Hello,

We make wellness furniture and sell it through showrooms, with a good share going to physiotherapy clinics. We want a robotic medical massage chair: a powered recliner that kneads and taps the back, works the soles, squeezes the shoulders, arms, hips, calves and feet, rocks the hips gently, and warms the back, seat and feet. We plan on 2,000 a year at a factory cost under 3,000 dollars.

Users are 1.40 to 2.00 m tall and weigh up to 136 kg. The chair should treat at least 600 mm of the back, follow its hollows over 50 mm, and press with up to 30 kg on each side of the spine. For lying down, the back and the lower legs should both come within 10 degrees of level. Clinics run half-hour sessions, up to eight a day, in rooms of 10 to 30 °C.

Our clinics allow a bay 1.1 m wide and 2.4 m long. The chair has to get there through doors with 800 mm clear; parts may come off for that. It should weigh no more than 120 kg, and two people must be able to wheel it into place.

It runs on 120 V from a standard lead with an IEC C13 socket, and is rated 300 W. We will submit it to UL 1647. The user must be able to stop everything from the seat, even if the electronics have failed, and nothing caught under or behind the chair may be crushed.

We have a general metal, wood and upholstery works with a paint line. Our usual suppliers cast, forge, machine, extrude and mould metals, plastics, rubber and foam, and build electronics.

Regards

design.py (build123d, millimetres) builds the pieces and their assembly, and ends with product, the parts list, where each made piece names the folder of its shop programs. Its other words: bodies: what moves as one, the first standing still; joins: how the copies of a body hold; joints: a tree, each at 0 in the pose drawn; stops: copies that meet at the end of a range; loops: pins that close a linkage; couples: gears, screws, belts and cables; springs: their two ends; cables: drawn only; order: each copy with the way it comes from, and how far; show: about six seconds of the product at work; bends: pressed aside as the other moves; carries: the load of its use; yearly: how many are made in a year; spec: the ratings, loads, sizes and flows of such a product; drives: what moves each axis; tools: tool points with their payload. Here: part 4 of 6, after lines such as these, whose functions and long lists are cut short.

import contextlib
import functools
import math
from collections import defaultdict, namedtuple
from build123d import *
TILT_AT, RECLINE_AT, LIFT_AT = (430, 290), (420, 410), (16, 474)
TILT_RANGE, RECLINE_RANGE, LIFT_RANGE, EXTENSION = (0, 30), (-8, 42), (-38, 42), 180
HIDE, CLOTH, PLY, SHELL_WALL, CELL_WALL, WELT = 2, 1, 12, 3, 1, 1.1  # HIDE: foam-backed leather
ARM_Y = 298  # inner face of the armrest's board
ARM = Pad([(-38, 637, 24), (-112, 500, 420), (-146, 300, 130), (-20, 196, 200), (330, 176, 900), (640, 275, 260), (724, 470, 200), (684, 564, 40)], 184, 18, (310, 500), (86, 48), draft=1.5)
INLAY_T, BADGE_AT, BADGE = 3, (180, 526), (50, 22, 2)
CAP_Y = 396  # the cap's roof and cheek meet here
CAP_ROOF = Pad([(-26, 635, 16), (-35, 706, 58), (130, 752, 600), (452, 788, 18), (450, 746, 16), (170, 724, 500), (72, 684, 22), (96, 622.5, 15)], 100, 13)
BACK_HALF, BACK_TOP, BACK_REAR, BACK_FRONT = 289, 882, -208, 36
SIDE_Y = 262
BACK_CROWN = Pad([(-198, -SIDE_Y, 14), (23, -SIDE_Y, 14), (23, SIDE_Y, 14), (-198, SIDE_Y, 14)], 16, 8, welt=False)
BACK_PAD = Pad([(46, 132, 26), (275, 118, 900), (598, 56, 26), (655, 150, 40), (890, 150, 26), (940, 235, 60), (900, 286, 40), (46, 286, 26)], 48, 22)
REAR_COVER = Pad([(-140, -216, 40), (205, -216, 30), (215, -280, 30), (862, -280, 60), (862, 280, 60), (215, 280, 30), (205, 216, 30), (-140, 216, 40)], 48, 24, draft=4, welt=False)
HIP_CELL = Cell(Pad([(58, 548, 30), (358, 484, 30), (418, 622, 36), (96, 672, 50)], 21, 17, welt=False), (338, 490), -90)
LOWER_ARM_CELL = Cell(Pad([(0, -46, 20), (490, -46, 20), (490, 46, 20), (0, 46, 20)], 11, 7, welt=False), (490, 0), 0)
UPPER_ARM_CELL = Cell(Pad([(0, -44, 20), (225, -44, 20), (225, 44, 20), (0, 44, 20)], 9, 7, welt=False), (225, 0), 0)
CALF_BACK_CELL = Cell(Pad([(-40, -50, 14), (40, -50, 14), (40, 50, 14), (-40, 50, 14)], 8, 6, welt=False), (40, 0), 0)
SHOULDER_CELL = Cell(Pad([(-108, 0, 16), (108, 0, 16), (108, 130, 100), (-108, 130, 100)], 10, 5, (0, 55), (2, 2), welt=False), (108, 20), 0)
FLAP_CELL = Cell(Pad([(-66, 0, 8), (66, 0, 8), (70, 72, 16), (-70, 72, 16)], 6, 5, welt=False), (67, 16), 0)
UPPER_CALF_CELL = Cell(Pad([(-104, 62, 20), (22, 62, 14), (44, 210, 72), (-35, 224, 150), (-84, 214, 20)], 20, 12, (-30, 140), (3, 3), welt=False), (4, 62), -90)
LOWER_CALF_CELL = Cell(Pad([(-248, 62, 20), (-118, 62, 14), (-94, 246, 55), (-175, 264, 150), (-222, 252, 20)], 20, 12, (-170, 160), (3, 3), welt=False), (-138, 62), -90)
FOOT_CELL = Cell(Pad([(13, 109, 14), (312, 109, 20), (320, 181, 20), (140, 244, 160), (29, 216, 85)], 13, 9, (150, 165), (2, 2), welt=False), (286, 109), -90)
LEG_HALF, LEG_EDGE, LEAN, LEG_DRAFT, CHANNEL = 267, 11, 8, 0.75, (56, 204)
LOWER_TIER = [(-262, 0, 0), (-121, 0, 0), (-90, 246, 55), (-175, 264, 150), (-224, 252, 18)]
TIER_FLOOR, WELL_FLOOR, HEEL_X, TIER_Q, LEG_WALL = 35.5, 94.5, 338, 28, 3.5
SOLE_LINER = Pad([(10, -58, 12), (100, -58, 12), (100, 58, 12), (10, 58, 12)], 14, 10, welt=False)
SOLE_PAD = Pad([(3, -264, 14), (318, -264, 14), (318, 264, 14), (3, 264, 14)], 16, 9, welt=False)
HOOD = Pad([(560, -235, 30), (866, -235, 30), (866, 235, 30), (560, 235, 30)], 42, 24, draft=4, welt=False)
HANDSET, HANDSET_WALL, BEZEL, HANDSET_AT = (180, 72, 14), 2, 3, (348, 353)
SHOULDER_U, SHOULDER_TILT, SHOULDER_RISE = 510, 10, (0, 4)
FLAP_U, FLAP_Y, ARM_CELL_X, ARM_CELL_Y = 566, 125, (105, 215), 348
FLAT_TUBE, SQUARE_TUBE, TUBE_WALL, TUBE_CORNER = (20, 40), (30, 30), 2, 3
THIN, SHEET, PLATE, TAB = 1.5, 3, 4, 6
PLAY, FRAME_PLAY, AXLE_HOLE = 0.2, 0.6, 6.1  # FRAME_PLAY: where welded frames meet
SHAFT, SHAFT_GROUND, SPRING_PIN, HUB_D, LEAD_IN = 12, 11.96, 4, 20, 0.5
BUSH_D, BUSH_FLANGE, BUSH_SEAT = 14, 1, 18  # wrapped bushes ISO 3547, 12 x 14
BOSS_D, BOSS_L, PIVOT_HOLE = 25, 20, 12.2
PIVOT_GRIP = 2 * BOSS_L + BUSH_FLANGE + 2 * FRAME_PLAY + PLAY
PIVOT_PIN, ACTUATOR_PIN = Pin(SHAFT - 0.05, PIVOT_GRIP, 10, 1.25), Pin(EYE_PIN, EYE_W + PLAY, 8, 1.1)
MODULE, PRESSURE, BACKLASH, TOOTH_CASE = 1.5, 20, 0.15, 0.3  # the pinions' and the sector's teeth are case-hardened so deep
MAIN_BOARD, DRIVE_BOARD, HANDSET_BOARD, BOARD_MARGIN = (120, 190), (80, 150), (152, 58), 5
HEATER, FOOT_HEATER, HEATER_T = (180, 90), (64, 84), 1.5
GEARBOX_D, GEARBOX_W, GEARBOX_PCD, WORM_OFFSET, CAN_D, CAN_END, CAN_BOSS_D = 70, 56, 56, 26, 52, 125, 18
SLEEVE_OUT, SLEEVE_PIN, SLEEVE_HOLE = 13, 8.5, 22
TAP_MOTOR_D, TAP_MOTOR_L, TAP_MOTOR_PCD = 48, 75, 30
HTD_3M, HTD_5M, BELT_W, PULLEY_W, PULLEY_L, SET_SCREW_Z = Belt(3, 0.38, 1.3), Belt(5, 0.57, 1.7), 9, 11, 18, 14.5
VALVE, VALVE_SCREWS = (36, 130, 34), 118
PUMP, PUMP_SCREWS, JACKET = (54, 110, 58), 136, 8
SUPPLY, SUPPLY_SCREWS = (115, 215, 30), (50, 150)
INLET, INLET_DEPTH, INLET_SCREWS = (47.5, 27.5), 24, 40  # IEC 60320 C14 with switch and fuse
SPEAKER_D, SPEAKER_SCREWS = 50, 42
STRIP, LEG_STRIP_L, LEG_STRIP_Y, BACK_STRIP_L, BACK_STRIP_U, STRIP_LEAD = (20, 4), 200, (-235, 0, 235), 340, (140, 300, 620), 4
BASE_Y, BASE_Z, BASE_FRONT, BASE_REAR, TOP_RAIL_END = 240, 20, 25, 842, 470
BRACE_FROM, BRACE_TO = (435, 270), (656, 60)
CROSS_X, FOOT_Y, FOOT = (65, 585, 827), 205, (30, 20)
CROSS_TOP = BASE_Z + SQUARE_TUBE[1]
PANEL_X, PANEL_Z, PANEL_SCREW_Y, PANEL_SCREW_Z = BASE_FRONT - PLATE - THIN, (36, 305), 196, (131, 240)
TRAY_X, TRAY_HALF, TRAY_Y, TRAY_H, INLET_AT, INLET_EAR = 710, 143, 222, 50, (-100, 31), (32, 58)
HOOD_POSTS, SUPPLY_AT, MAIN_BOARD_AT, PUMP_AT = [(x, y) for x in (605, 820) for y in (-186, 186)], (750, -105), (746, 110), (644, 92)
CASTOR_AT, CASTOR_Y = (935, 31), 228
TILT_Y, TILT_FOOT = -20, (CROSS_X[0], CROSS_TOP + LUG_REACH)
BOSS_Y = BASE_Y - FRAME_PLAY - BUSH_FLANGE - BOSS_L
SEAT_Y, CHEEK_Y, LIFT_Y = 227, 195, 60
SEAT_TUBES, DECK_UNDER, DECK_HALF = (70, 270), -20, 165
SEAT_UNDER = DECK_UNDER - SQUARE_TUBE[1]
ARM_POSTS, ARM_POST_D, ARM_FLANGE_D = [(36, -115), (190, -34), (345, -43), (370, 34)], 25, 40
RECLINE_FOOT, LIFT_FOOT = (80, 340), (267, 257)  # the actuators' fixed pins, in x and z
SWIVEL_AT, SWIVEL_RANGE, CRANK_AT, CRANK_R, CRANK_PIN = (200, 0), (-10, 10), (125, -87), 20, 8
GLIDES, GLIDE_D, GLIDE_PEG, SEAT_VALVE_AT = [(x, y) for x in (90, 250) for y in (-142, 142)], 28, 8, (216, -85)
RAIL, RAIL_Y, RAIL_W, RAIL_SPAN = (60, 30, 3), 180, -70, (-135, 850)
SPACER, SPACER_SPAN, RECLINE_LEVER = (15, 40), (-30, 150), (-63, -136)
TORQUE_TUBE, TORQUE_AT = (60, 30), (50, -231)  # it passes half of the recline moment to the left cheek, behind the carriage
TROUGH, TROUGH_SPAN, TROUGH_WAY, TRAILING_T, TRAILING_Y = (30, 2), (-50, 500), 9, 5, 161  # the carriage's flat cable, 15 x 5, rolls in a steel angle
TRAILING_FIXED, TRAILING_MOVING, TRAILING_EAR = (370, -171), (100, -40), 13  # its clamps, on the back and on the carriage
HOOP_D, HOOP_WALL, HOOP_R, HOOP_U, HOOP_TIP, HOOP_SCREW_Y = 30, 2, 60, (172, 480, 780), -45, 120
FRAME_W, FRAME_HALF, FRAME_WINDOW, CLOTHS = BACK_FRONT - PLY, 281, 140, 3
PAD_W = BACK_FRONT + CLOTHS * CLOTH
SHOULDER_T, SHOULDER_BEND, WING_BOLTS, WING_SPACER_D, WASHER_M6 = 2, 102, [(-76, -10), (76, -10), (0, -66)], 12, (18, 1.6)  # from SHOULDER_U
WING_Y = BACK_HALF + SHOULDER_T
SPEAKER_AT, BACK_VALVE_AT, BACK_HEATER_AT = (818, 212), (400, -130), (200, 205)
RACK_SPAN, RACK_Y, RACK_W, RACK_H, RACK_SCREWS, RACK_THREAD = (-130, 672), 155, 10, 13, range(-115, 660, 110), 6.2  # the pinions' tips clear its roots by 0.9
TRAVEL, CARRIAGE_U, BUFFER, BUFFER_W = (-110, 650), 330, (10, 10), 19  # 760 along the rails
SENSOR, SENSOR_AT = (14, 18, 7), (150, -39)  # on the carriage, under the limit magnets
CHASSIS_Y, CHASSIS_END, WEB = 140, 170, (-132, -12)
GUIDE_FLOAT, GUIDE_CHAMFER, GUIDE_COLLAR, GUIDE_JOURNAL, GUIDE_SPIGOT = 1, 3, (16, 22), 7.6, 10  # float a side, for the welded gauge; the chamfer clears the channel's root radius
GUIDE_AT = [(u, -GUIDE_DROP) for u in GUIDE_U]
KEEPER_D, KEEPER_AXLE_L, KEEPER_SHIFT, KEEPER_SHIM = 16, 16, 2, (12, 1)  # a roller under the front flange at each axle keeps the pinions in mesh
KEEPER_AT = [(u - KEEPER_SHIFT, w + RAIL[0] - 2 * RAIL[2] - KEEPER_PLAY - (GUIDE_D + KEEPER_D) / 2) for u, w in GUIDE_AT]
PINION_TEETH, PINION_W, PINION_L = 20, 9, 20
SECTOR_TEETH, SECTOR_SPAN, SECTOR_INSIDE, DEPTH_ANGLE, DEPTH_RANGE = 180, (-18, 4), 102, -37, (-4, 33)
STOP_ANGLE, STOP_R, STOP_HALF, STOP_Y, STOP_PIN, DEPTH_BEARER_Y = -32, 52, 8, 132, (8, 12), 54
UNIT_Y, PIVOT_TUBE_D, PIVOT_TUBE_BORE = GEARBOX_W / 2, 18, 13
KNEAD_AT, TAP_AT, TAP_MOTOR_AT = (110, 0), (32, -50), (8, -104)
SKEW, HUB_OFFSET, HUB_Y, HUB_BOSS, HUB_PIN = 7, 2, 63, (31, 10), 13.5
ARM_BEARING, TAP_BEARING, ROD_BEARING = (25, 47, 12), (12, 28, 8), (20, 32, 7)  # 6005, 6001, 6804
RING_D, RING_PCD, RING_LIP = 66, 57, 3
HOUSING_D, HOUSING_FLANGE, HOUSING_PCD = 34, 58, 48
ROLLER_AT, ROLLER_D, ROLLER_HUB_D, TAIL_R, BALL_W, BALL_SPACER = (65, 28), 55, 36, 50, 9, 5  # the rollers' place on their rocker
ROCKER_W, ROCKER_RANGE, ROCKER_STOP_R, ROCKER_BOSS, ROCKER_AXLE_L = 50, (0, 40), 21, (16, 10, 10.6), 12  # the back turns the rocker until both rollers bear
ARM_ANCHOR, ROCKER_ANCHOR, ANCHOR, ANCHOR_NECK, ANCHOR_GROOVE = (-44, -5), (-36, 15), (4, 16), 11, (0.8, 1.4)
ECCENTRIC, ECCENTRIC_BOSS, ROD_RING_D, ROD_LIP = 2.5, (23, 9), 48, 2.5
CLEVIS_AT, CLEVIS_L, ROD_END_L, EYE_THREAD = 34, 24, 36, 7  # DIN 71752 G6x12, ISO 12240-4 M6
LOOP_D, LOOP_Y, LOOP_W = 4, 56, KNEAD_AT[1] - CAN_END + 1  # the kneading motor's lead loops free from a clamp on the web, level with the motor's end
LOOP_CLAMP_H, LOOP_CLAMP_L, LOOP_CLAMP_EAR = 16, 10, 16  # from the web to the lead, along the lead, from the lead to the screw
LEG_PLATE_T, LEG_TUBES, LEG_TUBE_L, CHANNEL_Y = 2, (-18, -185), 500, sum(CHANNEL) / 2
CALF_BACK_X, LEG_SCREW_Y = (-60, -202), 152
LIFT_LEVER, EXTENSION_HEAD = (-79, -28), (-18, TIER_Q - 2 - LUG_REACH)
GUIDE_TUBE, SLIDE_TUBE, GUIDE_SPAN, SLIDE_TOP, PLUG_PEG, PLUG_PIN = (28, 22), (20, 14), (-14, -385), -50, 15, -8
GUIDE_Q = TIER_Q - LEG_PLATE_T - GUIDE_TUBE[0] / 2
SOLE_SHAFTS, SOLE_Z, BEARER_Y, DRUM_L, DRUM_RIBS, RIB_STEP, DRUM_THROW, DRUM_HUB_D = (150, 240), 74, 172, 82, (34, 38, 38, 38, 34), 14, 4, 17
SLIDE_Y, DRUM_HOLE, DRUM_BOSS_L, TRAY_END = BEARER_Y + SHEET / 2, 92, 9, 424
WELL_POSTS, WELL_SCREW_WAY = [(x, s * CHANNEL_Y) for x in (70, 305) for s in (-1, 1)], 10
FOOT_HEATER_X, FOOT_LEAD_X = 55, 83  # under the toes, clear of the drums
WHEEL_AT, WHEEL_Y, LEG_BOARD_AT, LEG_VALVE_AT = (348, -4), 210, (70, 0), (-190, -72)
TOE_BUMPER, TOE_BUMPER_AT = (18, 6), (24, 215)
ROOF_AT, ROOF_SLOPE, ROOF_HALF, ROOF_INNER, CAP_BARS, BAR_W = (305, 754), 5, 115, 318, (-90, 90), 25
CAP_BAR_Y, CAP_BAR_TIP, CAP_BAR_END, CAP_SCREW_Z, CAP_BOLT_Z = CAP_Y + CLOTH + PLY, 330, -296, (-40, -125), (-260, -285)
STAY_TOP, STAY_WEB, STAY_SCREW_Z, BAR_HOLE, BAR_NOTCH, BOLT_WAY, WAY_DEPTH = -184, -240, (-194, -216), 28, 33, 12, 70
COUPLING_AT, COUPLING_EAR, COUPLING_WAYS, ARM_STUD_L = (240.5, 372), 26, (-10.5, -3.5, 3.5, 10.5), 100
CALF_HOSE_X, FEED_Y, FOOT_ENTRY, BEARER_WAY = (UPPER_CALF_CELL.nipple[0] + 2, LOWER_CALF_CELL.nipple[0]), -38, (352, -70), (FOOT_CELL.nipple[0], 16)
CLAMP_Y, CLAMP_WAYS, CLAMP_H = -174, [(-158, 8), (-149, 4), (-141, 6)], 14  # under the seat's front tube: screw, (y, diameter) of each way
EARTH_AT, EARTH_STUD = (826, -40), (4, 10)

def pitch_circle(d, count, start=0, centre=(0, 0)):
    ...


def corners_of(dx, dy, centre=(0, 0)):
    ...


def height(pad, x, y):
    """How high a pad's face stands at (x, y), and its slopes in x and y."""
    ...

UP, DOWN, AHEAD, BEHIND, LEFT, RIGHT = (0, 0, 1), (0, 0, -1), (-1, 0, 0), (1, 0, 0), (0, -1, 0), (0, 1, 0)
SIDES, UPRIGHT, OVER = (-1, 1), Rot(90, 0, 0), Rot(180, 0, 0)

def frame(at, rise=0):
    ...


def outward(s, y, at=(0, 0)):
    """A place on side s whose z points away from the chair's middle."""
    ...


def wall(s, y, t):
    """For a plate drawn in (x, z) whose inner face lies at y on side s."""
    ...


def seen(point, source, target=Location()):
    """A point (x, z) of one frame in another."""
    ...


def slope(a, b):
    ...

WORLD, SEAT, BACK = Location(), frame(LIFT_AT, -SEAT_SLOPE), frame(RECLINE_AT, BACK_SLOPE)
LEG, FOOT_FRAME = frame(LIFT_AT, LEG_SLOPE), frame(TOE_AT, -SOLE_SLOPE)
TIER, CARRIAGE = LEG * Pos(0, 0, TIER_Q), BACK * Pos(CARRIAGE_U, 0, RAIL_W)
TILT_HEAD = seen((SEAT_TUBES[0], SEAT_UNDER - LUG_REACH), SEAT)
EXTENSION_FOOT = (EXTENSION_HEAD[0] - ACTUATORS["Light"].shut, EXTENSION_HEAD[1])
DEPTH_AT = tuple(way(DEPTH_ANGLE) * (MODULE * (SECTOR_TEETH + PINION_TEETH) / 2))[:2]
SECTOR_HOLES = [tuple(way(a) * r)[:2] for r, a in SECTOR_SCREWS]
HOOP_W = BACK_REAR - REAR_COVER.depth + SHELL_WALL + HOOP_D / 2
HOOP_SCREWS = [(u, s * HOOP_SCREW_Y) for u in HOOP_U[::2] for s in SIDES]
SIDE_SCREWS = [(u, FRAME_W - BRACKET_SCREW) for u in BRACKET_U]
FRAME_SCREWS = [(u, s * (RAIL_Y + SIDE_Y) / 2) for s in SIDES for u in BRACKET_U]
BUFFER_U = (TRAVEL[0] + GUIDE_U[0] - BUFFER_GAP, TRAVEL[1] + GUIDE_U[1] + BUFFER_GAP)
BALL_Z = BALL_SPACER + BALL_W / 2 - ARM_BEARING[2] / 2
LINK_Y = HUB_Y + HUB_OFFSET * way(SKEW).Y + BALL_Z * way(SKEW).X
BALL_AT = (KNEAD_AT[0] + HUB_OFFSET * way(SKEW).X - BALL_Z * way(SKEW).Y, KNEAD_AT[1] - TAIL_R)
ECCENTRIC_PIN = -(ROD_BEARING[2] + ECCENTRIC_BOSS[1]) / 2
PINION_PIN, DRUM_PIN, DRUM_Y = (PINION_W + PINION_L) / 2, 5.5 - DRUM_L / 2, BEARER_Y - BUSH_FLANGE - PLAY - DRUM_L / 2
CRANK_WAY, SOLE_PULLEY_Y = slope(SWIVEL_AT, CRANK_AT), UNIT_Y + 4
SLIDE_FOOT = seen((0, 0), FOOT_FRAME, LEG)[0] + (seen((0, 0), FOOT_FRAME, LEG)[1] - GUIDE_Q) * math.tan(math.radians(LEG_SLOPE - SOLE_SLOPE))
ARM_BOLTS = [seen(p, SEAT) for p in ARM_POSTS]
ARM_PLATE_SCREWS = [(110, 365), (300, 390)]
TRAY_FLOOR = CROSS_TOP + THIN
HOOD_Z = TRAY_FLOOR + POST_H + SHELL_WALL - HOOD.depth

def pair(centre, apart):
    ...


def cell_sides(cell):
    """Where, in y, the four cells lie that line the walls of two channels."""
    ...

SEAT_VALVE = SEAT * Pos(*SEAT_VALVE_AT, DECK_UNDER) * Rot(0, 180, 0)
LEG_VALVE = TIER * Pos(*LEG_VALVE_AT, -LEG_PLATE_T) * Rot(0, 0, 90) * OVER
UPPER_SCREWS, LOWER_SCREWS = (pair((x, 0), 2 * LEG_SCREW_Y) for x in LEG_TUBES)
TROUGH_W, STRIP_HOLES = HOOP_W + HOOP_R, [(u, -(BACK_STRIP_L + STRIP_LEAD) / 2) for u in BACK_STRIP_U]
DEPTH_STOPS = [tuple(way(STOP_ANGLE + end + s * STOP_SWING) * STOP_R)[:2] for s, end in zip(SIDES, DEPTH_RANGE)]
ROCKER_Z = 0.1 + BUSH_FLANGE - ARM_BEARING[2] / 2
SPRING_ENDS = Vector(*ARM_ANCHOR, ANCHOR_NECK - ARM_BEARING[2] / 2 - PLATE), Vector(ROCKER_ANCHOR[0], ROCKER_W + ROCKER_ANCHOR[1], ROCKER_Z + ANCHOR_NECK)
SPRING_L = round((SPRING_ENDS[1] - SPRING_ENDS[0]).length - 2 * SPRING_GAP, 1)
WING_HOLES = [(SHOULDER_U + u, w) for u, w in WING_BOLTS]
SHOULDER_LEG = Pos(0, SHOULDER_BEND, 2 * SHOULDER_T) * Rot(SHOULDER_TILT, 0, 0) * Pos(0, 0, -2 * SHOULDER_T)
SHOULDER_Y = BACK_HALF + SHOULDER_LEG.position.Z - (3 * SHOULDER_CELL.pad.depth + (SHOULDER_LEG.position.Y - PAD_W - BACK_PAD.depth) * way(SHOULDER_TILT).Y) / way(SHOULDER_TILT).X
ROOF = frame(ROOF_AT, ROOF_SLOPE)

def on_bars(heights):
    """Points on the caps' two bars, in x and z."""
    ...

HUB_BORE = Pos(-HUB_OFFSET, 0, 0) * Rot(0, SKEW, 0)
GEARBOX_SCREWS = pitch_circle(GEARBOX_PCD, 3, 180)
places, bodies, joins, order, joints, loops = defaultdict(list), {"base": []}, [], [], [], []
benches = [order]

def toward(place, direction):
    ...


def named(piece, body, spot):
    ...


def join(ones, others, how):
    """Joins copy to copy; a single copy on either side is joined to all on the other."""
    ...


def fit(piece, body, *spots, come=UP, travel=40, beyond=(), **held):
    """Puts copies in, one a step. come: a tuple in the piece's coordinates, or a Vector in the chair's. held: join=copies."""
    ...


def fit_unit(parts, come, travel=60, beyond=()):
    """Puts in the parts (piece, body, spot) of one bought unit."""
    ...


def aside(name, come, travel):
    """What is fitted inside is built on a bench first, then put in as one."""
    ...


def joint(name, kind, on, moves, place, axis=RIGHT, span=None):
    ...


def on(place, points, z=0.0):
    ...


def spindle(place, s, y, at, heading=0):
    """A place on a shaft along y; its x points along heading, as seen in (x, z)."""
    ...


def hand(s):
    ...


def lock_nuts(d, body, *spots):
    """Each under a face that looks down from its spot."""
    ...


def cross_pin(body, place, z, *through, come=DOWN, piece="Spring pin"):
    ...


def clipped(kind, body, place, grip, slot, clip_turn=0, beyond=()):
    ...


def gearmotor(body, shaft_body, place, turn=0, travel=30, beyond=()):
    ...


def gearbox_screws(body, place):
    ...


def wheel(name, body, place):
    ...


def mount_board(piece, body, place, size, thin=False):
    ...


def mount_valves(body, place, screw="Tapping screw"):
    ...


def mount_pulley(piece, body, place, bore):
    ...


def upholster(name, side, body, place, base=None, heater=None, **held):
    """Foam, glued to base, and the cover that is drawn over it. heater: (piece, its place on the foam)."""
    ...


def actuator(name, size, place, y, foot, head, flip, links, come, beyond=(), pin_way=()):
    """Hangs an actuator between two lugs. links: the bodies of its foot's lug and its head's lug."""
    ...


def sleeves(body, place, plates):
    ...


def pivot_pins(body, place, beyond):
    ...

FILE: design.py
def build_base():
    y, high = BASE_Y + FLAT_TUBE[0] / 2, FLAT_TUBE[1] / 2
    rails = fit("Base rail", "base", *[Pos(BASE_FRONT, s * y, BASE_Z + high) for s in SIDES])
    tubes = fit("Base cross tube", "base", *[Pos(x, -BASE_Y, BASE_Z + SQUARE_TUBE[1] / 2) * Rot(0, 0, 90) for x in CROSS_X], travel=60, weld=rails[:1])
    join(tubes, rails[1:], "weld")
    posts = fit("Base post", "base", *[Pos(0, s * y, 0) * frame((BASE_FRONT + high, BRACE_TO[1]), 90) for s in SIDES], come=BEHIND, weld=rails)
    braces = fit("Base brace", "base", *[Pos(0, s * y, 0) * frame(BRACE_FROM, slope(BRACE_FROM, BRACE_TO)) for s in SIDES], come=Vector(UP), weld=rails)
    join(fit("Top rail", "base", *[Pos(BASE_FRONT, s * y, TILT_AT[1]) for s in SIDES], weld=posts), braces, "weld")
    fit("Actuator lug", "base", frame((TILT_FOOT[0], CROSS_TOP), 90) * wall(1, TILT_Y - TAB / 2, TAB), come=BEHIND, weld=tubes[:1])
    for z in PANEL_SCREW_Z:
        fit("Panel lug", "base", *[Plane((BASE_FRONT, s * PANEL_SCREW_Y, z), x_dir=(0, s, 0), z_dir=AHEAD).location for s in SIDES], weld=posts)
    fit("Castor lug", "base", *[wall(s, CASTOR_Y, PLATE) for s in SIDES], come=BEHIND, weld=tubes[2:])
    feet = [Pos(x, s * FOOT_Y, BASE_Z) * OVER for x in CROSS_X[::2] for s in SIDES]
    fit("Rubber foot", "base", *feet)
    fit("Tapping screw", "base", *[p * Pos(0, 0, 6) for p in feet], travel=30)
    for s in SIDES:
        wheel(f"castor {hand(s)}", "base", outward(s, CASTOR_Y + PLATE, CASTOR_AT))
    floor = Pos(0, 0, TRAY_FLOOR)
    with aside("electrics", UP, 120):
        tray = fit("Electrics tray", "base", Pos(TRAY_X, 0, CROSS_TOP))
        fit("Post", "base", *on(floor, HOOD_POSTS), weld=tray)
        inlet = Plane((TRAY_X + TRAY_HALF, INLET_AT[0], CROSS_TOP + INLET_AT[1]), x_dir=RIGHT, z_dir=BEHIND).location
        fit("Weld nut", "base", *[p * OVER for p in on(inlet, pair((0, 0), INLET_SCREWS), -THIN)], weld=tray)
        earth = floor * Pos(*EARTH_AT) * Rot(0, 0, -90)
        fit("Earth stud", "base", earth, weld=tray)
        fit("Harness grommet", "base", Plane((TRAY_X - TRAY_HALF, 0, CROSS_TOP), x_dir=RIGHT, z_dir=BEHIND).location, come=RIGHT, press=tray)
        fit("Mains inlet", "base", inlet)
        fit("Sunk screw M3", "base", *on(inlet, pair((0, 0), INLET_SCREWS), SHEET), travel=12)
        for k, piece in enumerate(("Ring terminal", "Lock nut M4"), 1):
            fit(piece, "base", earth * Pos(0, 0, 0.8 * k))
        fit("Power supply", "base", floor * Pos(*SUPPLY_AT), travel=100)
        for k, piece in enumerate(("Washer M4", "Short screw M4")):  # the supply takes 4 mm of screw at most
            fit(piece, "base", *[Pos(x, b, CROSS_TOP - 0.8 * k) * OVER for x, b in corners_of(*SUPPLY_SCREWS, SUPPLY_AT)], travel=10)
        mount_board("Main board", "base", floor * Pos(*MAIN_BOARD_AT), MAIN_BOARD, thin=True)
        for s in SIDES:
            place = floor * Pos(PUMP_AT[0], s * PUMP_AT[1]) * Rot(0, 0, 90 - 90 * s)
            pump = fit("Air pump", "base", place, travel=100)
            fit("Tapping screw", "base", *on(place, pair((0, 0), PUMP_SCREWS), SHEET), travel=16)
            fit("Pump jacket", "base", place, travel=100, glue=pump)
    fit("Tapping screw", "base", *on(floor, [(x, s * FOOT_Y) for x in CROSS_X[1:] for s in SIDES]), travel=16)
    fit("Electrics hood", "base", Pos(0, 0, HOOD_Z), travel=60)
    fit("Screw M4", "base", *on(Pos(0, 0, HOOD_Z + HOOD.depth), HOOD_POSTS), travel=14)


def build_seat():
    with aside("seat", UP, 200):
        tubes = fit("Seat cross tube", "seat", *[SEAT * Pos(x, -SEAT_Y, (SEAT_UNDER + DECK_UNDER) / 2) * Rot(0, 0, 90) for x in SEAT_TUBES])
        deck = fit("Seat deck", "seat", SEAT * Pos(0, 0, DECK_UNDER), weld=tubes)
        fit("Actuator lug", "seat", SEAT * frame((SEAT_TUBES[0], SEAT_UNDER), -90) * wall(1, TILT_Y - TAB / 2, TAB), come=BEHIND, weld=tubes[:1])
        fit("Recline bracket", "seat", SEAT * wall(1, CHEEK_Y, TAB), come=LEFT, weld=tubes)
        fit("Lift bracket", "seat", SEAT * wall(1, LIFT_Y - TAB / 2, TAB), come=LEFT, weld=tubes[1:])
        centre = SEAT * Pos(*SWIVEL_AT, DECK_UNDER + SHEET)
        bosses = [(fit("Pivot boss", "seat", centre * Pos(0, 0, -BOSS_L), come=DOWN, weld=deck), centre)]
        for s in SIDES:
            side = fit("Seat side", "seat", SEAT * wall(s, SEAT_Y, TAB), come=Vector(0, s, 0), weld=tubes)
            posts = fit("Arm post", "seat", *[SEAT * outward(s, SEAT_Y + TAB, p) for p in ARM_POSTS], weld=side)
            fit("Arm flange", "seat", *[SEAT * outward(s, ARM_Y - SHEET, p) for p in ARM_POSTS], weld=posts)
            for at in (TILT_AT, RECLINE_AT, LIFT_AT):
                mouth = outward(s, BOSS_Y + BOSS_L, at) if at == TILT_AT else outward(-s, -BOSS_Y, at)
                bosses.append((fit("Pivot boss", "seat", outward(s, BOSS_Y, at), weld=side), mouth))
        for boss, mouth in bosses:
            fit("Pivot bush", "seat", mouth, travel=20, press=boss)
        fit("Glide", "seat", *on(SEAT, GLIDES, DECK_UNDER + SHEET), press=deck)
        clamp = SEAT * Pos(SEAT_TUBES[0], CLAMP_Y, SEAT_UNDER)
        fit("Cable clamp", "seat", clamp, come=DOWN)
        fit("Tapping screw", "seat", clamp * Pos(0, 0, -SHEET) * OVER, travel=16)
        mount_valves("seat", SEAT_VALVE, "Long screw M4")
        lock_nuts(4, "seat", *on(SEAT_VALVE, pair((0, 0), VALVE_SCREWS), -SHEET))
        place = SEAT * Pos(*CRANK_AT, DECK_UNDER)
        motor, sleeve = gearmotor("seat", "crank", place * Rot(0, 0, 90), CRANK_WAY - 90, travel=70)
        gearbox_screws("seat", place * Rot(0, 0, 90))
        crank = place * Rot(0, 0, CRANK_WAY)
        with aside("crank", toward(SEAT, UP), 80):
            shaft = fit("Crank shaft", "crank", crank)
            arm = fit("Crank arm", "crank", crank * Pos(0, 0, SLEEVE_OUT + 0.5), weld=shaft)
            fit("Crank pin", "crank", crank * Pos(CRANK_R, 0, SLEEVE_OUT + 0.5), weld=arm)
        cross_pin("crank", crank, SLEEVE_PIN, shaft, sleeve)
    for s in SIDES:
        clipped("Pivot", "base", outward(s, BASE_Y + FLAT_TUBE[0] + PLAY / 2, TILT_AT), PIVOT_GRIP, PIVOT_PIN.clip - 0.025)
    joint("tilt", "hinge", "base", "seat", frame(TILT_AT), span=TILT_RANGE)
    joint("swivel", "hinge", "seat", "swivel", centre, UP, SWIVEL_RANGE)
    joint("swivel crank", "hinge", "seat", "crank", crank, UP)
    loops.append({"between": ["swivel", "crank"], "type": "slot", "at": list((crank * Pos(CRANK_R, 0, 1.5 - DECK_UNDER)).position), "axis": list(toward(SEAT, UP)), "along": list(toward(crank, BEHIND))})
    drive["swivel"] = motor + sleeve
    drive["tilt"] = actuator("tilt", "Long", WORLD, TILT_Y, TILT_FOOT, TILT_HEAD, False, ("base", "seat"), AHEAD)


def build_rocker(s, arm, arm_body, plate_copy):
    """The rocker with its two rollers. A spring draws it against its stop, with the upper roller foremost."""
    body, face = f"{hand(s)} rocker", -ARM_BEARING[2] / 2
    at = lambda u, w, z: arm * Pos(-s * u, w, z)
    with aside(body, toward(arm, UP), 25):
        rocker = fit("Rocker", body, either_hand(s, at(0, ROCKER_W, ROCKER_Z)))
        boss = fit("Rocker boss", body, at(0, ROCKER_W, ROCKER_Z), weld=rocker)
        pin = fit("Stop pin", body, at(0, ROCKER_W + ROCKER_STOP_R, ROCKER_Z + PLATE) * OVER, weld=rocker)
        fit("Rocker bush", body, at(0, ROCKER_W, ROCKER_Z) * OVER, travel=15, press=boss)
        fit("Spring anchor", body, at(ROCKER_ANCHOR[0], ROCKER_W + ROCKER_ANCHOR[1], ROCKER_Z), travel=10, press=rocker)
        for k in SIDES:
            wheel(f"{hand(s)} roller {k + 2}", body, at(k * ROLLER_AT[0], ROCKER_W + ROLLER_AT[1], ROCKER_Z) * OVER)
    fit("Rocker screw", arm_body, at(0, ROCKER_W, face), travel=26)
    lock_nuts(6, arm_body, at(0, ROCKER_W, face - PLATE))
    fit("Spring anchor", arm_body, at(*ARM_ANCHOR, face - PLATE), travel=10, press=plate_copy)
    a, b = (at(*end).position for end in SPRING_ENDS)
    along = (b - a).normalized()
    start = (a + b - along * SPRING_L) / 2
    spring = fit("Rocker spring", arm_body, Plane(start, z_dir=along).location, come=toward(arm, UP), travel=20)
    springs.append({"copy": spring[0], "from": [arm_body, list(start)], "to": [body, list(start + along * SPRING_L)]})
    joint(body, "hinge", arm_body, body, at(0, ROCKER_W, ROCKER_Z), (0, 0, s), ROCKER_RANGE)
    stops.extend({"joint": body, "at": end, "between": pin + plate_copy} for end in ROCKER_RANGE)


def either_hand(s, place):
    """A plate that is turned over for the right side."""
    return place * Pos(0, 0, PLATE) * Rot(0, 180, 0) if s > 0 else place


def build_arm(s, knead, tap):
    """One massage arm with its skewed hub, and the linkage from the tapping shaft to its tail."""
    arm_body, rod_body, link_body = (f"{hand(s)} {n}" for n in ("arm", "rod", "link"))
    bore = CARRIAGE * outward(s, HUB_Y, KNEAD_AT)
    hub = bore * HUB_BORE.inverse()
    arm, half = hub * Rot(0, 0, 90 + 90 * s), ARM_BEARING[2] / 2
    centre = (TAP_AT[0], TAP_AT[1] + s * ECCENTRIC)
    throw, rod = spindle(CARRIAGE, s, LINK_Y, centre, 90 * s), spindle(CARRIAGE, s, LINK_Y, centre, slope(centre, BALL_AT))
    ball = arm * Pos(0, -TAIL_R, BALL_Z)
    with aside(f"{hand(s)} massage arm", Vector(0, s, 0), 45):
        ring = fit("Bearing ring", arm_body, arm * Pos(0, 0, -half))
        inner, outer = fit_unit([("Arm bearing inner", "kneading", hub * Pos(0, 0, -half)), ("Arm bearing outer", arm_body, hub * Pos(0, 0, -half))], toward(hub, DOWN))
        join(outer, ring, "press")
        plate_copy = fit("Massage arm", arm_body, either_hand(s, arm * Pos(0, 0, -half - PLATE)), come=toward(arm, DOWN))
        fit("Screw M4", arm_body, *[p * OVER for p in on(arm, pitch_circle(RING_PCD, 3, 90), -half - PLATE)], travel=14)
        boss = fit("Skewed hub", "kneading", hub, come=DOWN, press=inner)
        fit("Hub circlip", "kneading", hub * Pos(0, 0, half + 0.05), travel=15)
        joint(f"{hand(s)} wobble", "hinge", "kneading", arm_body, hub, UP)
        build_rocker(s, arm, arm_body, plate_copy)
        fit("Ball spacer", arm_body, arm * Pos(0, -TAIL_R, -half))
        with aside(f"{hand(s)} link", toward(arm, UP), 30):
            ring = fit("Connecting ring", rod_body, rod)
            inner, outer = fit_unit([(f"Rod bearing {n}", body, rod * Pos(0, 0, -ROD_BEARING[2] / 2)) for n, body in (("inner", "tapping"), ("outer", rod_body))], toward(rod, UP))
            join(outer, ring, "press")
            behind = Pos(0, 0, ROD_BEARING[2] / 2 + 0.05)
            fit("Rod snap ring", rod_body, rod * behind, travel=15)
            cam = fit("Eccentric", "tapping", throw, come=DOWN, press=inner)
            fit("Eccentric circlip", "tapping", throw * behind, travel=15)
            fit_unit([("Clevis eye", rod_body, rod), ("Clevis", link_body, rod * Pos(CLEVIS_AT, 0, 0))], toward(rod, BEHIND), 12)
            fit_unit([("Rod end", link_body, rod * Pos(math.dist(centre, BALL_AT), 0, 0)), ("Rod end ball", arm_body, ball)], toward(rod, BEHIND), 20)
        fit("Tail screw", arm_body, ball * Pos(0, 0, BALL_W / 2), travel=30)
        lock_nuts(6, arm_body, arm * Pos(0, -TAIL_R, -half - PLATE))
    cross_pin("kneading", bore, HUB_PIN, boss, knead, come=Vector(toward(CARRIAGE, UP)))
    cross_pin("tapping", throw * Pos(-ECCENTRIC, 0, 0), ECCENTRIC_PIN, cam, tap, come=toward(CARRIAGE, AHEAD))
    joint(f"{hand(s)} eccentric", "hinge", "tapping", rod_body, rod, UP)
    joint(f"{hand(s)} clevis", "hinge", rod_body, link_body, rod * Pos(CLEVIS_AT, 0, 0))
    loops.append({"between": [link_body, arm_body], "type": "ball", "at": list(ball.position), "axis": list(toward(ball, UP))})


def build_roller_unit():
    with aside("roller unit", toward(CARRIAGE * frame((0, 0), DEPTH_ANGLE), AHEAD), 220):
        left = fit("Unit plate left", "unit", CARRIAGE * wall(-1, UNIT_Y, SHEET))
        tube = fit("Pivot tube", "unit", CARRIAGE * outward(1, 0), come=DOWN, travel=120, weld=left)
        fit("Stop arm", "unit", CARRIAGE * wall(-1, STOP_Y, PLATE) * Rot(0, 0, STOP_ANGLE), weld=tube)
        sector = fit("Sector", "unit", CARRIAGE * wall(-1, UNIT_Y + SHEET, TAB) * Rot(0, 0, DEPTH_ANGLE))
        fit("Motor screw", "unit", *[CARRIAGE * outward(1, -UNIT_Y, p) for p in SECTOR_HOLES], travel=14)
        place = CARRIAGE * outward(-1, 0, TAP_AT)
        housing = fit("Tapping housing", "unit", place, travel=70)
        fit("Long screw M4", "unit", *on(place, pitch_circle(HOUSING_PCD, 3), UNIT_Y + 2 * SHEET), travel=16)
        lock_nuts(4, "unit", *on(place, pitch_circle(HOUSING_PCD, 3), UNIT_Y))
        place = spindle(CARRIAGE, -1, UNIT_Y, KNEAD_AT, -90)
        motor, sleeve = gearmotor("unit", "kneading", place, 90)
        gearbox_screws("unit", place)
        fit("Unit plate right", "unit", CARRIAGE * wall(1, UNIT_Y, SHEET), come=DOWN, travel=70)
        fit("Screw M5", "unit", *[p * OVER for p in on(place, GEARBOX_SCREWS, -GEARBOX_W - SHEET)], travel=14)
        ends = (CHASSIS_Y - 2 * BUSH_FLANGE - PLAY, CHASSIS_Y - GEARBOX_W - BUSH_FLANGE - PLAY)
        fit("Pivot bush", "unit", *[CARRIAGE * outward(s, y) for s, y in zip(SIDES, ends)], travel=20, press=tube)
        inners = []
        for s, y in zip(SIDES, (UNIT_Y + 2 * SHEET, UNIT_Y + SHEET)):
            seat = CARRIAGE * outward(s, y - TAP_BEARING[2], TAP_AT)
            inner, outer = fit_unit([("Tap bearing inner", "tapping", seat), ("Tap bearing outer", "unit", seat)], Vector(0, s, 0), 20)
            join(outer, housing, "press")
            inners += inner
        tap = fit("Tapping shaft", "tapping", spindle(CARRIAGE, 1, 0, TAP_AT, 90), travel=110, glue=inners)  # retaining compound
        place = CARRIAGE * outward(1, UNIT_Y, TAP_MOTOR_AT)
        tapper, rotor = fit_unit([("Tapping motor", "unit", place), ("Tapping motor shaft", "tapping rotor", place)], LEFT, 90)
        fit("Motor screw", "unit", *on(place, pitch_circle(TAP_MOTOR_PCD, 2), SHEET), travel=12)
        y = UNIT_Y + SHEET + 1.5
        small = mount_pulley("Motor pulley", "tapping rotor", spindle(CARRIAGE, 1, y, TAP_MOTOR_AT, -90), 6)
        large = mount_pulley("Tapping pulley", "tapping", spindle(CARRIAGE, 1, y, TAP_AT, 180), SHAFT_GROUND)
        strap("Tapping belt", "unit", spindle(CARRIAGE, 1, y + 1, TAP_MOTOR_AT, slope(TAP_MOTOR_AT, TAP_AT)), "tapping rotor", "tapping", small + large)
        place = CARRIAGE * outward(-1, 0, KNEAD_AT)
        knead = fit("Kneading shaft", "kneading", place, travel=120)
        cross_pin("kneading", place, UNIT_Y + SLEEVE_PIN, knead, sleeve, come=toward(CARRIAGE, UP))
        joint("depth", "hinge", "carriage", "unit", CARRIAGE, LEFT, DEPTH_RANGE)
        joint("kneading", "hinge", "unit", "kneading", CARRIAGE * frame(KNEAD_AT))
        joint("tapping", "hinge", "unit", "tapping", CARRIAGE * frame(TAP_AT))
        joint("tapping rotor", "hinge", "unit", "tapping rotor", CARRIAGE * frame(TAP_MOTOR_AT))
        for s in SIDES:
            build_arm(s, knead, tap)
    drive["kneading"], drive["tapping"] = motor + sleeve, tapper + rotor
    return sector


def strap(piece, body, place, follows, leads, pulleys):
    name = named(piece, body, place)
    benches[-1].append({"put": [name], "in_place": "wound"})
    couples.append({"follows": follows, "drive": leads, "between": pulleys, "belt": name})


def trailing_clamp(body, place, screw):
    fit("Trailing clamp", body, place)
    fit(screw, body, place * Pos(0, TRAILING_EAR, SHEET), travel=16)

def build_carriage():
    with aside("carriage", toward(BACK, BEHIND), RAIL_SPAN[1] - CARRIAGE_U + 60):
        web = CARRIAGE * Plane((CHASSIS_END, 0, 0), x_dir=LEFT, z_dir=AHEAD).location
        chassis = fit("Carriage chassis", "carriage", web)
        bearer = fit("Depth bearer", "carriage", CARRIAGE * wall(-1, DEPTH_BEARER_Y, TAB), come=AHEAD, weld=chassis)
        axles = [CARRIAGE * outward(s, CHASSIS_Y + SHEET, at) for s in SIDES for at in GUIDE_AT]
        fit("Guide axle", "carriage", *axles, weld=chassis)
        pins = fit("Stop pin", "carriage", *[CARRIAGE * outward(1, -CHASSIS_Y - SHEET, at) for at in DEPTH_STOPS], weld=chassis)
        stops.extend({"joint": "depth", "at": end, "between": ["Stop arm-1", pin]} for end, pin in zip(DEPTH_RANGE, pins))
        fit("Shaft bush", "carriage", CARRIAGE * outward(1, -CHASSIS_Y), travel=15, press=chassis)
        fit("Shaft bush", "carriage", CARRIAGE * outward(1, -DEPTH_BEARER_Y, DEPTH_AT), travel=15, press=bearer)
        keepers = [CARRIAGE * outward(s, CHASSIS_Y + SHEET, at) for s in SIDES for at in KEEPER_AT]
        for piece, z in (("Keeper shim", 0), ("Keeper roller", KEEPER_SHIM[1]), ("Keeper screw", KEEPER_SHIM[1])):
            fit(piece, "carriage", *[keeper * Pos(0, 0, z) for keeper in keepers], travel=30)
        lock_nuts(6, "carriage", *[keeper * Pos(0, 0, -SHEET) for keeper in keepers])
        fit("Loop clamp", "carriage", clamp := web * Pos(-LOOP_Y, LOOP_W, SHEET))
        fit("Motor screw", "carriage", clamp * Pos(0, LOOP_CLAMP_EAR, SHEET), travel=16)
        travel, depth = spindle(CARRIAGE, 1, CHASSIS_Y, (0, 0), -90), spindle(CARRIAGE, -1, CHASSIS_Y, DEPTH_AT, 180)
        travel_motor, travel_sleeve = gearmotor("carriage", "travel shaft", travel)
        gearbox_screws("carriage", travel)
        mesh = DEPTH_ANGLE + 180 + 180 / PINION_TEETH
        depth_motor, depth_sleeve = gearmotor("carriage", "depth shaft", depth, mesh - 180, SLEEVE_OUT + 3, [toward(CARRIAGE, DOWN) * 130])
        gearbox_screws("carriage", depth)
        place, start = spindle(CARRIAGE, -1, 0, DEPTH_AT, mesh), UNIT_Y + SHEET + 0.5
        with aside("depth shaft", RIGHT, 104):
            shaft = fit("Depth shaft", "depth shaft", place)
            pinion = fit("Pinion", "depth shaft", place * Pos(0, 0, start), come=DOWN)
            cross_pin("depth shaft", place, start + PINION_PIN, shaft, pinion)
        cross_pin("depth shaft", place, CHASSIS_Y + SLEEVE_PIN, shaft, depth_sleeve)
        joint("travel", "slide", "back", "carriage", CARRIAGE, BEHIND, [u - CARRIAGE_U for u in TRAVEL])
        joint("depth shaft", "hinge", "carriage", "depth shaft", CARRIAGE * frame(DEPTH_AT))
        couples.append({"follows": "depth shaft", "drive": "depth", "ratio": SECTOR_TEETH / PINION_TEETH, "between": pinion + build_roller_unit()})
        place = spindle(CARRIAGE, 1, 0, (0, 0), -90)
        shaft = fit("Travel shaft", "travel shaft", place, travel=350)
        cross_pin("travel shaft", place, CHASSIS_Y + SLEEVE_PIN, shaft, travel_sleeve)
        for s in SIDES:
            place = spindle(CARRIAGE, s, RACK_Y + 1, (0, 0), -90)
            pinion = fit("Pinion", "travel shaft", place)
            cross_pin("travel shaft", place, PINION_PIN, shaft, pinion, come=toward(CARRIAGE, AHEAD))
        for piece, z in (("Guide wheel", 0.1), ("Washer M4", GUIDE_JOURNAL), ("Motor screw", GUIDE_JOURNAL + 0.8)):
            fit(piece, "carriage", *[axle * Pos(0, 0, GUIDE_COLLAR[1] + z) for axle in axles], travel=14)
        fit("Limit sensor", "carriage", CARRIAGE * outward(-1, CHASSIS_Y + SHEET, SENSOR_AT), glue=chassis)
        mount_board("Drive board", "carriage", CARRIAGE * Plane((CHASSIS_END, 0, sum(WEB) / 2), x_dir=UP, z_dir=BEHIND).location, DRIVE_BOARD)
    joint("travel shaft", "hinge", "carriage", "travel shaft", CARRIAGE)
    drive["travel"], drive["depth"] = travel_motor + travel_sleeve, depth_motor + depth_sleeve
    return pinion


def shoulder_place(s):
    return BACK * outward(s, BACK_HALF, (SHOULDER_U, 0)) * Rot(0, 0, 90 + 90 * s)


def build_wing(s):
    """Three bolts clamp the wing's board and the shoulder plate to the side board, over spacers that pass through its padding."""
    along = lambda y: [BACK * outward(s, y, at) for at in WING_HOLES]
    fit("Wing spacer", "back", *along(SIDE_Y + PLY), travel=20)
    backing = fit("Shoulder plate", "back", shoulder_place(s))
    board = fit("Wing board", "back", BACK * wall(s, WING_Y, PLY), come=Vector(0, s, 0))
    fit("Washer M6", "back", *along(WING_Y + PLY), travel=10)
    fit("Wing bolt", "back", *along(WING_Y + PLY + WASHER_M6[1]), travel=60)
    fit("Washer M6", "back", *[spot * OVER for spot in along(SIDE_Y)], travel=14)
    lock_nuts(6, "back", *along(SIDE_Y - WASHER_M6[1]))
    upholster("Wing", hand(s), "back", BACK * outward(s, WING_Y), board)
    upholster("Shoulder", "", "back", shoulder_place(s) * SHOULDER_LEG * Pos(0, 0, SHOULDER_T), backing)


def build_back():
    with aside("backrest", toward(BACK, BEHIND), 300):
        rails = fit("Rail", "back", *[BACK * Pos(0, s * RAIL_Y, RAIL_W) * Rot(90 - 90 * s, 0, 0) for s in SIDES])
        hoops = fit("Hoop", "back", *[BACK * Pos(u, 0, HOOP_W) for u in HOOP_U], come=DOWN, travel=70, weld=rails[:1])
        join(hoops, rails[1:], "weld")  # in a jig that sets the rails' gauge
        fit("Cable trough", "back", BACK * Pos(0, RAIL_Y, TROUGH_W) * UPRIGHT, weld=hoops[:2])
        spacers = fit("Cheek spacer", "back", *[BACK * Pos(SPACER_SPAN[0], s * (RAIL_Y + SPACER[0] / 2), RAIL_W) for s in SIDES], weld=rails)
        cheeks = fit("Back cheek", "back", *[BACK * wall(s, CHEEK_Y, TAB) for s in SIDES], come=RIGHT, weld=spacers)
        sleeves("back", BACK, cheeks)
        fit("Torque tube", "back", BACK * Pos(TORQUE_AT[0], -CHEEK_Y, TORQUE_AT[1]) * Rot(0, 0, 90), come=DOWN, weld=cheeks)
        for s, rail in zip(SIDES, rails):
            fit("Back bracket", "back", *[BACK * Plane((u, y, FRAME_W), x_dir=RIGHT, z_dir=DOWN).location for u, y in FRAME_SCREWS if y * s > 0], come=DOWN, weld=[rail])
        trailing_clamp("back", BACK * outward(-1, TROUGH[1] - RAIL_Y, TRAILING_FIXED), "Tapping screw")
        pinion = build_carriage()
        for s in SIDES:
            y = s * (RACK_Y + RACK_W / 2)
            rack = fit("Rack", "back", BACK * Pos(0, y, RAIL_W - RAIL[0] / 2 + RAIL[2] + RACK_H - MODULE), come=(0, -s, 0), travel=PINION_W + 0.1, beyond=[toward(BACK, BEHIND) * 1000])
            fit("Motor screw", "back", *[BACK * Pos(u, y, RAIL_W - RAIL[0] / 2) * OVER for u in RACK_SCREWS], travel=110)
        trailing_clamp("carriage", CARRIAGE * outward(1, CHASSIS_Y + SHEET, TRAILING_MOVING), "Motor screw")
        fit("Limit magnet", "back", *[BACK * Pos(u + SENSOR_AT[0], -RACK_Y, RAIL_W - RAIL[0] / 2) * OVER for u in TRAVEL], glue=rails[:1])
        couples.append({"follows": "travel shaft", "drive": "travel", "ratio": math.degrees(2 / (MODULE * PINION_TEETH)), "between": pinion + rack})
        for s in SIDES:
            spots = [BACK * outward(-s, RAIL[2] - RAIL_Y, (u, RAIL_W + BUFFER_W)) for u in BUFFER_U]
            fit("Buffer", "back", *spots)
            lock_nuts(4, "back", *[spot * Pos(0, 0, -RAIL[2]) for spot in spots])
        covers = []
        for s in SIDES:
            place = BACK * outward(s, SIDE_Y)
            with aside(f"{hand(s)} side board", Vector(0, s, 0), 60):
                board = fit(f"Side board {hand(s)}", "back", place)
                mount_valves("back", BACK * outward(-s, -SIDE_Y, BACK_VALVE_AT) * Rot(0, 0, 90 * s))
            fit("Sunk screw M5", "back", *[BACK * outward(s, SIDE_Y + PLY, p) for p in SIDE_SCREWS], travel=24)
            covers += upholster("Side", hand(s), "back", place, board)
            build_wing(s)
        upholster("Crown", "", "back", crown := BACK * Plane((BACK_TOP - BACK_CROWN.depth, 0, 0), x_dir=UP, z_dir=BEHIND).location, sew=covers)
        with aside("frame board", toward(BACK, UP), 60):
            board = fit("Frame board", "back", BACK * Pos(0, 0, FRAME_W))
            for s in SIDES:
                place = BACK * Pos(SPEAKER_AT[0], s * SPEAKER_AT[1], FRAME_W) * OVER
                fit("Speaker", "back", place)
                fit("Small tapping screw", "back", *on(place, corners_of(SPEAKER_SCREWS, SPEAKER_SCREWS), 1), travel=14)
        fit("Sunk screw M5", "back", *on(BACK, FRAME_SCREWS, BACK_FRONT), travel=24)
        flap = fit("Lumbar flap", "back", BACK * Pos(0, 0, BACK_FRONT - CLOTH))
        cloth = fit("Roller cloth", "back", BACK * Pos(0, 0, BACK_FRONT), glue=board, sew=flap)
        for k in range(1, CLOTHS):
            cloth = fit("Roller cloth", "back", BACK * Pos(0, 0, BACK_FRONT + k * CLOTH), sew=cloth)
        front, pads = BACK * Pos(0, 0, PAD_W), []
        for s in SIDES:
            bed = Pos(BACK_HEATER_AT[0], s * BACK_HEATER_AT[1], BACK_PAD.depth - HIDE - HEATER_T)
            pads += upholster("Back", hand(s), "back", front, heater=("Heater", bed), sew=cloth)
        upholster("Neck", "", "back", front, sew=cloth)
        top = front * Pos(0, 0, BACK_PAD.depth)
        with aside("head pad", toward(BACK, UP), 100):
            upholster("Head", "", "back", top, sew=pads)
        for s, pad in zip(SIDES, pads):
            last, stack = [pad], top * Pos(SHOULDER_U, s * SHOULDER_Y) * Rot(90 - s * SHOULDER_TILT, 0, 0)
            for k, rise in enumerate(SHOULDER_RISE):
                last = fit("Cream shoulder cell" if k else "Shoulder cell", "back", stack * Pos(0, rise, -s * k * 2 * SHOULDER_CELL.pad.depth), come=RIGHT, **{"weld" if k else "sew": last})
            for k in range(3):
                place = top * Plane((FLAP_U + k * 2 * FLAP_CELL.pad.depth, s * FLAP_Y, 0), x_dir=(0, s, 0), z_dir=(s, 0, 0)).location
                fit("Cream shoulder flap" if k else "Shoulder flap", "back", place, come=RIGHT, travel=80, sew=[pad])
        rear = BACK * Pos(0, 0, BACK_REAR) * OVER
        cover = fit("Rear cover", "back", rear, travel=60)
        fit("Tapping screw", "back", *on(rear, HOOP_SCREWS, REAR_COVER.depth), travel=16)
        fit("Back strip", "back", *[rear * Pos(u, 0, REAR_COVER.depth) * Rot(0, 0, 90) for u in BACK_STRIP_U], glue=cover)
        straight = REAR_COVER.depth - REAR_COVER.edge
        x, z = seen((REAR_COVER.outline[3][0] - REAR_COVER.edge - straight * math.tan(math.radians(REAR_COVER.draft)), BACK_REAR - straight), BACK)
        fit("Tail flap", "back", Plane((x + REAR_COVER.edge - 0.2, 0, z), x_dir=UP, z_dir=BEHIND).location, glue=cover)
    pivot_pins("back", frame(RECLINE_AT), [toward(BACK, UP) * 700])
    joint("recline", "hinge", "seat", "back", BACK, span=RECLINE_RANGE)
    drive["recline"] = actuator("recline", "Medium", WORLD, CHEEK_Y + TAB / 2, RECLINE_FOOT, seen(RECLINE_LEVER, BACK), True, ("seat", "back"), AHEAD,
                                [(0, -50, 0), (-700, 0, 0)], [(0, -60, 0), (-150, 0, -60), (0, -500, 0)])


def side_cells(piece, body, place, cell, cover):
    fit(piece, body, *[place * Pos(0, y, 0) * UPRIGHT for y in cell_sides(cell)], come=RIGHT, travel=200, sew=cover)


def build_foot():
    pull = toward(FOOT_FRAME * Rot(0, LEAN, 0), UP)
    with aside("foot box", toward(LEG, AHEAD), 380):
        tray = fit("Foot tray", "foot", FOOT_FRAME * Pos(0, 0, -PLATE))
        fit("Post", "foot", *on(FOOT_FRAME, WELL_POSTS), weld=tray)
        bearers = fit("Shaft bearer", "foot", *[FOOT_FRAME * wall(s, BEARER_Y, SHEET) for s in SIDES], come=RIGHT, weld=tray)
        fit("Motor bearer", "foot", FOOT_FRAME * wall(1, UNIT_Y, SHEET), come=RIGHT, weld=tray)
        fit("Wheel lug", "foot", *[FOOT_FRAME * wall(s, WHEEL_Y - PLATE, PLATE) for s in SIDES], come=LEFT, weld=tray)
        fit("Foot lug", "foot", FOOT_FRAME * wall(1, -TAB / 2, TAB), come=RIGHT, weld=tray)
        along = lambda x, s: LEG * Pos(x, s * SLIDE_Y, GUIDE_Q) * Rot(0, 90, 0)
        tubes = fit("Slide tube", "foot", *[along(SLIDE_FOOT, s) for s in SIDES], weld=tray)
        join(fit("Heel keel", "foot", *[FOOT_FRAME * wall(s, SLIDE_Y - PLATE / 2, PLATE) for s in SIDES], come=BEHIND, travel=110, weld=tray), tubes, "weld")
        fit("Foot grommet", "foot", FOOT_FRAME * Pos(*FOOT_ENTRY, -PLATE), travel=12)
        fit("Bearer grommet", "foot", *[FOOT_FRAME * outward(s, BEARER_Y, BEARER_WAY) for s in SIDES], travel=12)
        bushes = fit("Slide bush", "legrest", *[along(GUIDE_SPAN[1], s) * OVER for s in SIDES], come=DOWN, travel=370)
        for s, tube in zip(SIDES, tubes):
            plug = fit("Slide plug", "foot", along(SLIDE_TOP, s), press=[tube])
            cross_pin("foot", along(SLIDE_TOP, s), PLUG_PIN, [tube], plug, piece="Short spring pin")
        for s, bearer in zip(SIDES, bearers):
            fit("Shaft bush", "foot", *[FOOT_FRAME * outward(-s, -BEARER_Y, (x, SOLE_Z)) for x in SOLE_SHAFTS], travel=15, press=[bearer])
            wheel(f"{hand(s)} foot wheel", "foot", FOOT_FRAME * outward(s, WHEEL_Y, WHEEL_AT))
        place = spindle(FOOT_FRAME, 1, UNIT_Y, (SOLE_SHAFTS[1], SOLE_Z), 90)
        motor, sleeve = gearmotor("foot", "rear sole", place, -90)
        gearbox_screws("foot", place)
        rows = list(zip(("front sole", "rear sole"), SOLE_SHAFTS))
        pulleys = [fit("Sole pulley", body, spindle(FOOT_FRAME, -1, SOLE_PULLEY_Y, (x, SOLE_Z)), come=toward(FOOT_FRAME, UP), travel=70)[0] for body, x in rows]
        strap("Sole belt", "foot", spindle(FOOT_FRAME, -1, SOLE_PULLEY_Y + 1, (SOLE_SHAFTS[0], SOLE_Z)), "front sole rollers", "rear sole rollers", pulleys)
        for (body, x), pulley in zip(rows, pulleys):
            axle = lambda s, y: spindle(FOOT_FRAME, s, y, (x, SOLE_Z))
            drums = fit("Sole drum", body, *[axle(s, DRUM_Y) for s in SIDES], come=toward(FOOT_FRAME, UP), travel=70)
            shaft = fit("Sole shaft", body, axle(1, 0), travel=370)
            cross_pin(body, axle(-1, SOLE_PULLEY_Y), SET_SCREW_Z, shaft, [pulley], come=toward(FOOT_FRAME, UP))
            for s, drum in zip(SIDES, drums):
                cross_pin(body, axle(s, DRUM_Y), DRUM_PIN, shaft, [drum], come=toward(FOOT_FRAME, UP))
            joint(f"{body} rollers", "hinge", "foot", body, FOOT_FRAME * frame((x, SOLE_Z)))
        cross_pin("rear sole", axle(1, 0), UNIT_Y + SLEEVE_PIN, shaft, sleeve, come=toward(FOOT_FRAME, UP))
        mount_board("Drive board", "foot", FOOT_FRAME * Pos(*LEG_BOARD_AT), DRIVE_BOARD)
        shell = fit("Foot shell", "foot", FOOT_FRAME, come=pull, travel=200)
        fit("Sunk screw M4", "foot", *on(FOOT_FRAME, WELL_POSTS, WELL_FLOOR - HIDE), travel=14)
        cover = fit("Foot cover", "foot", FOOT_FRAME, come=pull, travel=250, glue=shell)
        for s in SIDES:
            floor = FOOT_FRAME * Pos(0, s * CHANNEL_Y, WELL_FLOOR)
            fit("Drum cloth", "foot", floor, sew=cover)
            upholster("Well", "", "foot", floor, heater=("Foot heater", Pos(FOOT_HEATER_X, 0, SOLE_LINER.depth - HIDE - HEATER_T)), sew=cover)
            upholster("Heel", "", "foot", floor, sew=cover)
        side_cells("Foot cell", "foot", FOOT_FRAME, FOOT_CELL, cover)
        sole = FOOT_FRAME * Pos(0, 0, -PLATE) * OVER
        cover = upholster("Sole", "", "foot", sole, tray)
        fit("Toe bumper", "foot", *on(sole, pair((TOE_BUMPER_AT[0], 0), 2 * TOE_BUMPER_AT[1]), SOLE_PAD.depth), travel=12, glue=cover)
    drive["rear sole rollers"] = motor + sleeve
    return bushes


def build_legrest():
    joint("lift", "hinge", "seat", "legrest", LEG, span=LIFT_RANGE)
    joint("extension", "slide", "legrest", "foot", LEG * Pos(GUIDE_SPAN[1], 0, GUIDE_Q), AHEAD, (0, EXTENSION))
    with aside("legrest", toward(LEG, UP), 200):
        back = fit("Leg plate", "legrest", TIER * Pos(0, 0, -LEG_PLATE_T))
        for x in LEG_TUBES:
            tube = fit("Leg cross tube", "legrest", TIER * Pos(x, -LEG_TUBE_L / 2, SQUARE_TUBE[1] / 2) * Rot(0, 0, 90), weld=back)
            fit("Tier stay", "legrest", *[TIER * Plane((x - s * SHEET / 2, 0, 0), x_dir=(0, s, 0), z_dir=(s, 0, 0)).location for s in SIDES], come=RIGHT, weld=tube)
        guides = fit("Guide tube", "legrest", *[LEG * Pos(GUIDE_SPAN[1], s * SLIDE_Y, GUIDE_Q) * Rot(0, 90, 0) for s in SIDES], come=BEHIND, weld=back)
        fit("Leg lever", "legrest", LEG * wall(1, LIFT_Y - TAB / 2, TAB), come=LEFT, weld=back)
        fit("Actuator lug", "legrest", LEG * frame((EXTENSION_HEAD[0], TIER_Q - LEG_PLATE_T), -90) * wall(1, -TAB / 2, TAB), come=BEHIND, weld=back)
        sleeves("legrest", LEG, fit("Leg hanger", "legrest", *[LEG * wall(s, CHEEK_Y, TAB) for s in SIDES], come=LEFT, weld=back))
        fit("Leg grommet", "legrest", *on(TIER, [(x, FEED_Y) for x in CALF_HOSE_X], -LEG_PLATE_T), come=DOWN, travel=12)
        fit("Tube cap", "legrest", *[LEG * Pos(GUIDE_SPAN[0], s * SLIDE_Y, GUIDE_Q) * Rot(0, 90, 0) for s in SIDES], travel=16, press=guides)
        mount_valves("legrest", LEG_VALVE)
        pull = toward(TIER * Rot(0, LEAN, 0), UP)
        for name, cell, bolts, middle in zip(("Upper", "Lower"), (UPPER_CALF_CELL, LOWER_CALF_CELL), (UPPER_SCREWS, LOWER_SCREWS), CALF_BACK_X):
            shell = fit(f"{name} tier shell", "legrest", TIER, come=pull, travel=280)
            fit("Tier bolt", "legrest", *on(TIER, bolts, TIER_FLOOR - HIDE), travel=48)
            lock_nuts(4, "legrest", *on(TIER, bolts, -LEG_PLATE_T))
            cover = fit(f"{name} tier cover", "legrest", TIER, come=pull, travel=280, glue=shell)
            fit("Calf back cell", "legrest", *on(TIER, pair((middle, 0), 2 * CHANNEL_Y), TIER_FLOOR + CALF_BACK_CELL.pad.depth), travel=240, sew=cover)
            side_cells(f"{name} calf cell", "legrest", TIER, cell, cover)
        flank = TIER * frame(LOWER_TIER[0], slope(LOWER_TIER[0], LOWER_TIER[-1]))
        fit("Leg strip", "legrest", *on(flank, [(LEG_STRIP_L / 2, y) for y in LEG_STRIP_Y]), glue=cover)
        join(build_foot(), guides, "press")
        drive["extension"] = actuator("extension", "Light", LEG, 0, EXTENSION_HEAD, EXTENSION_FOOT, True, ("legrest", "foot"), BEHIND)
    pivot_pins("legrest", frame(LIFT_AT), [toward(LEG, BEHIND) * 1200])
    drive["lift"] = actuator("lift", "Short", WORLD, LIFT_Y, LIFT_FOOT, seen(LIFT_LEVER, LEG), False, ("seat", "legrest"), AHEAD, [(130, 0, -105), (0, 500, 0)])


def on_line(a, b, x):
    """A frame on the line through two corners, at x."""
    return frame((x, a[1] + (b[1] - a[1]) * (x - a[0]) / (b[0] - a[0])), slope(a, b))


HANDSET_PLACE = on_line(*CAP_ROOF.outline[2:4], HANDSET_AT[0]) * Pos(0, HANDSET_AT[1], 0)


def build_cap(s, cover):
    """Its two bars reach down into the armrest, where they are bolted to the stays."""
    side, turn = hand(s), Rot(0, 0, 90 - 90 * s)
    with aside(f"{side} cap", toward(ROOF, UP), 170):
        bars = fit("Cap bar", "seat", *[ROOF * Pos(x, 0, 0) * turn for x in CAP_BARS])
        roof_plate = fit("Roof plate", "seat", ROOF * turn, weld=bars)
        board = fit("Cap board", "seat", wall(s, CAP_Y + CLOTH, PLY), come=Vector(0, -s, 0), travel=100)
        fit("Long tapping screw", "seat", *[outward(s, CAP_BAR_Y + TAB, p) for p in on_bars(CAP_SCREW_Z)], travel=20)
        cheek = upholster("Cheek", side, "seat", outward(s, CAP_Y), board, sew=cover)
        fit("Cap liner", "seat", wall(s, CAP_Y, CLOTH), come=Vector(0, -s, 0), travel=90, sew=cheek)
        roof = upholster("Roof", side, "seat", outward(-s, -CAP_Y), roof_plate, sew=cheek)
        fit("Upper arm cell", "seat", on_line(CAP_ROOF.outline[5], CAP_ROOF.outline[4], ARM_CELL_X[1]) * Pos(0, s * (ARM_CELL_Y + 2), -UPPER_ARM_CELL.pad.depth), come=DOWN, sew=roof)
    fit("Screw M6", "seat", *[outward(s, CAP_BAR_Y + TAB, p) for p in on_bars(CAP_BOLT_Z)], travel=85)
    join(roof, cover, "sew")
    return roof

def build_armrest(s):
    """It hangs on its four studs while their nuts are run on, and its hoses and lead part at one coupling."""
    side, place = hand(s), outward(s, ARM_Y)
    with aside(f"{side} armrest", Vector(0, s, 0), ARM_STUD_L):
        board = fit("Arm board", "seat", wall(s, ARM_Y, PLY))
        fit("Arm plate", "seat", wall(s, ARM_Y + PLY, TAB), come=Vector(0, s, 0))
        fit("Cap stay", "seat", *[ROOF * Pos(x, 0, 0) * Rot(0, 0, 90 - 90 * s) for x in CAP_BARS], come=RIGHT)
        fit("Long tapping screw", "seat", *[outward(s, ARM_Y + PLY + TAB, p) for p in ARM_PLATE_SCREWS + on_bars(STAY_SCREW_Z)], travel=20)
        fit("Arm stud", "seat", *[outward(s, ARM_Y + PLY + TAB, p) for p in ARM_BOLTS], come=DOWN, travel=24)
        shell = fit(f"Arm shell {side}", "seat", place, travel=120, glue=board)
        cover = fit(f"Arm cover {side}", "seat", place, travel=190, glue=shell)
        lining = fit("Arm lining", "seat", wall(s, ARM_Y - HIDE, HIDE), come=Vector(0, -s, 0), travel=ARM_STUD_L, sew=cover)
        coupling = outward(-s, HIDE - ARM_Y, COUPLING_AT)
        fit("Arm coupling", "seat", coupling)
        fit("Tapping screw", "seat", coupling * Pos(COUPLING_EAR, 0, SHEET), travel=16)
        fit("Lower arm cell", "seat", on_line(ARM.outline[0], ARM.outline[-1], ARM_CELL_X[0]) * Pos(0, s * ARM_CELL_Y, LOWER_ARM_CELL.pad.depth - 0.8), sew=cover)
        roof = build_cap(s, cover)
        inlay = fit(f"Inlay {side}", "seat", place, glue=cover)
        z, dx, dy = height(ARM, *BADGE_AT)
        fit("Badge", "seat", place * Plane((BADGE_AT[0], -s * BADGE_AT[1], z + INLAY_T), x_dir=(1, 0, dx), z_dir=(-dx, s * dy, 1)).location, glue=inlay)
        fit("Hip cell", "seat", Pos(0, s * (ARM_Y - HIDE - HIP_CELL.pad.depth), 0) * UPRIGHT, come=Vector(0, -s, 0), sew=lining)
        if s > 0:
            fit("Handset pocket", "seat", HANDSET_PLACE, sew=roof)
    for bolt, out in zip(ARM_BOLTS, [toward(SEAT, UP) * 600] * 2 + [(0, 0, 600), (-200, 0, 500)]):
        fit("Lock nut M6", "seat", outward(-s, -SEAT_Y, bolt), travel=13, beyond=[out])
    return roof
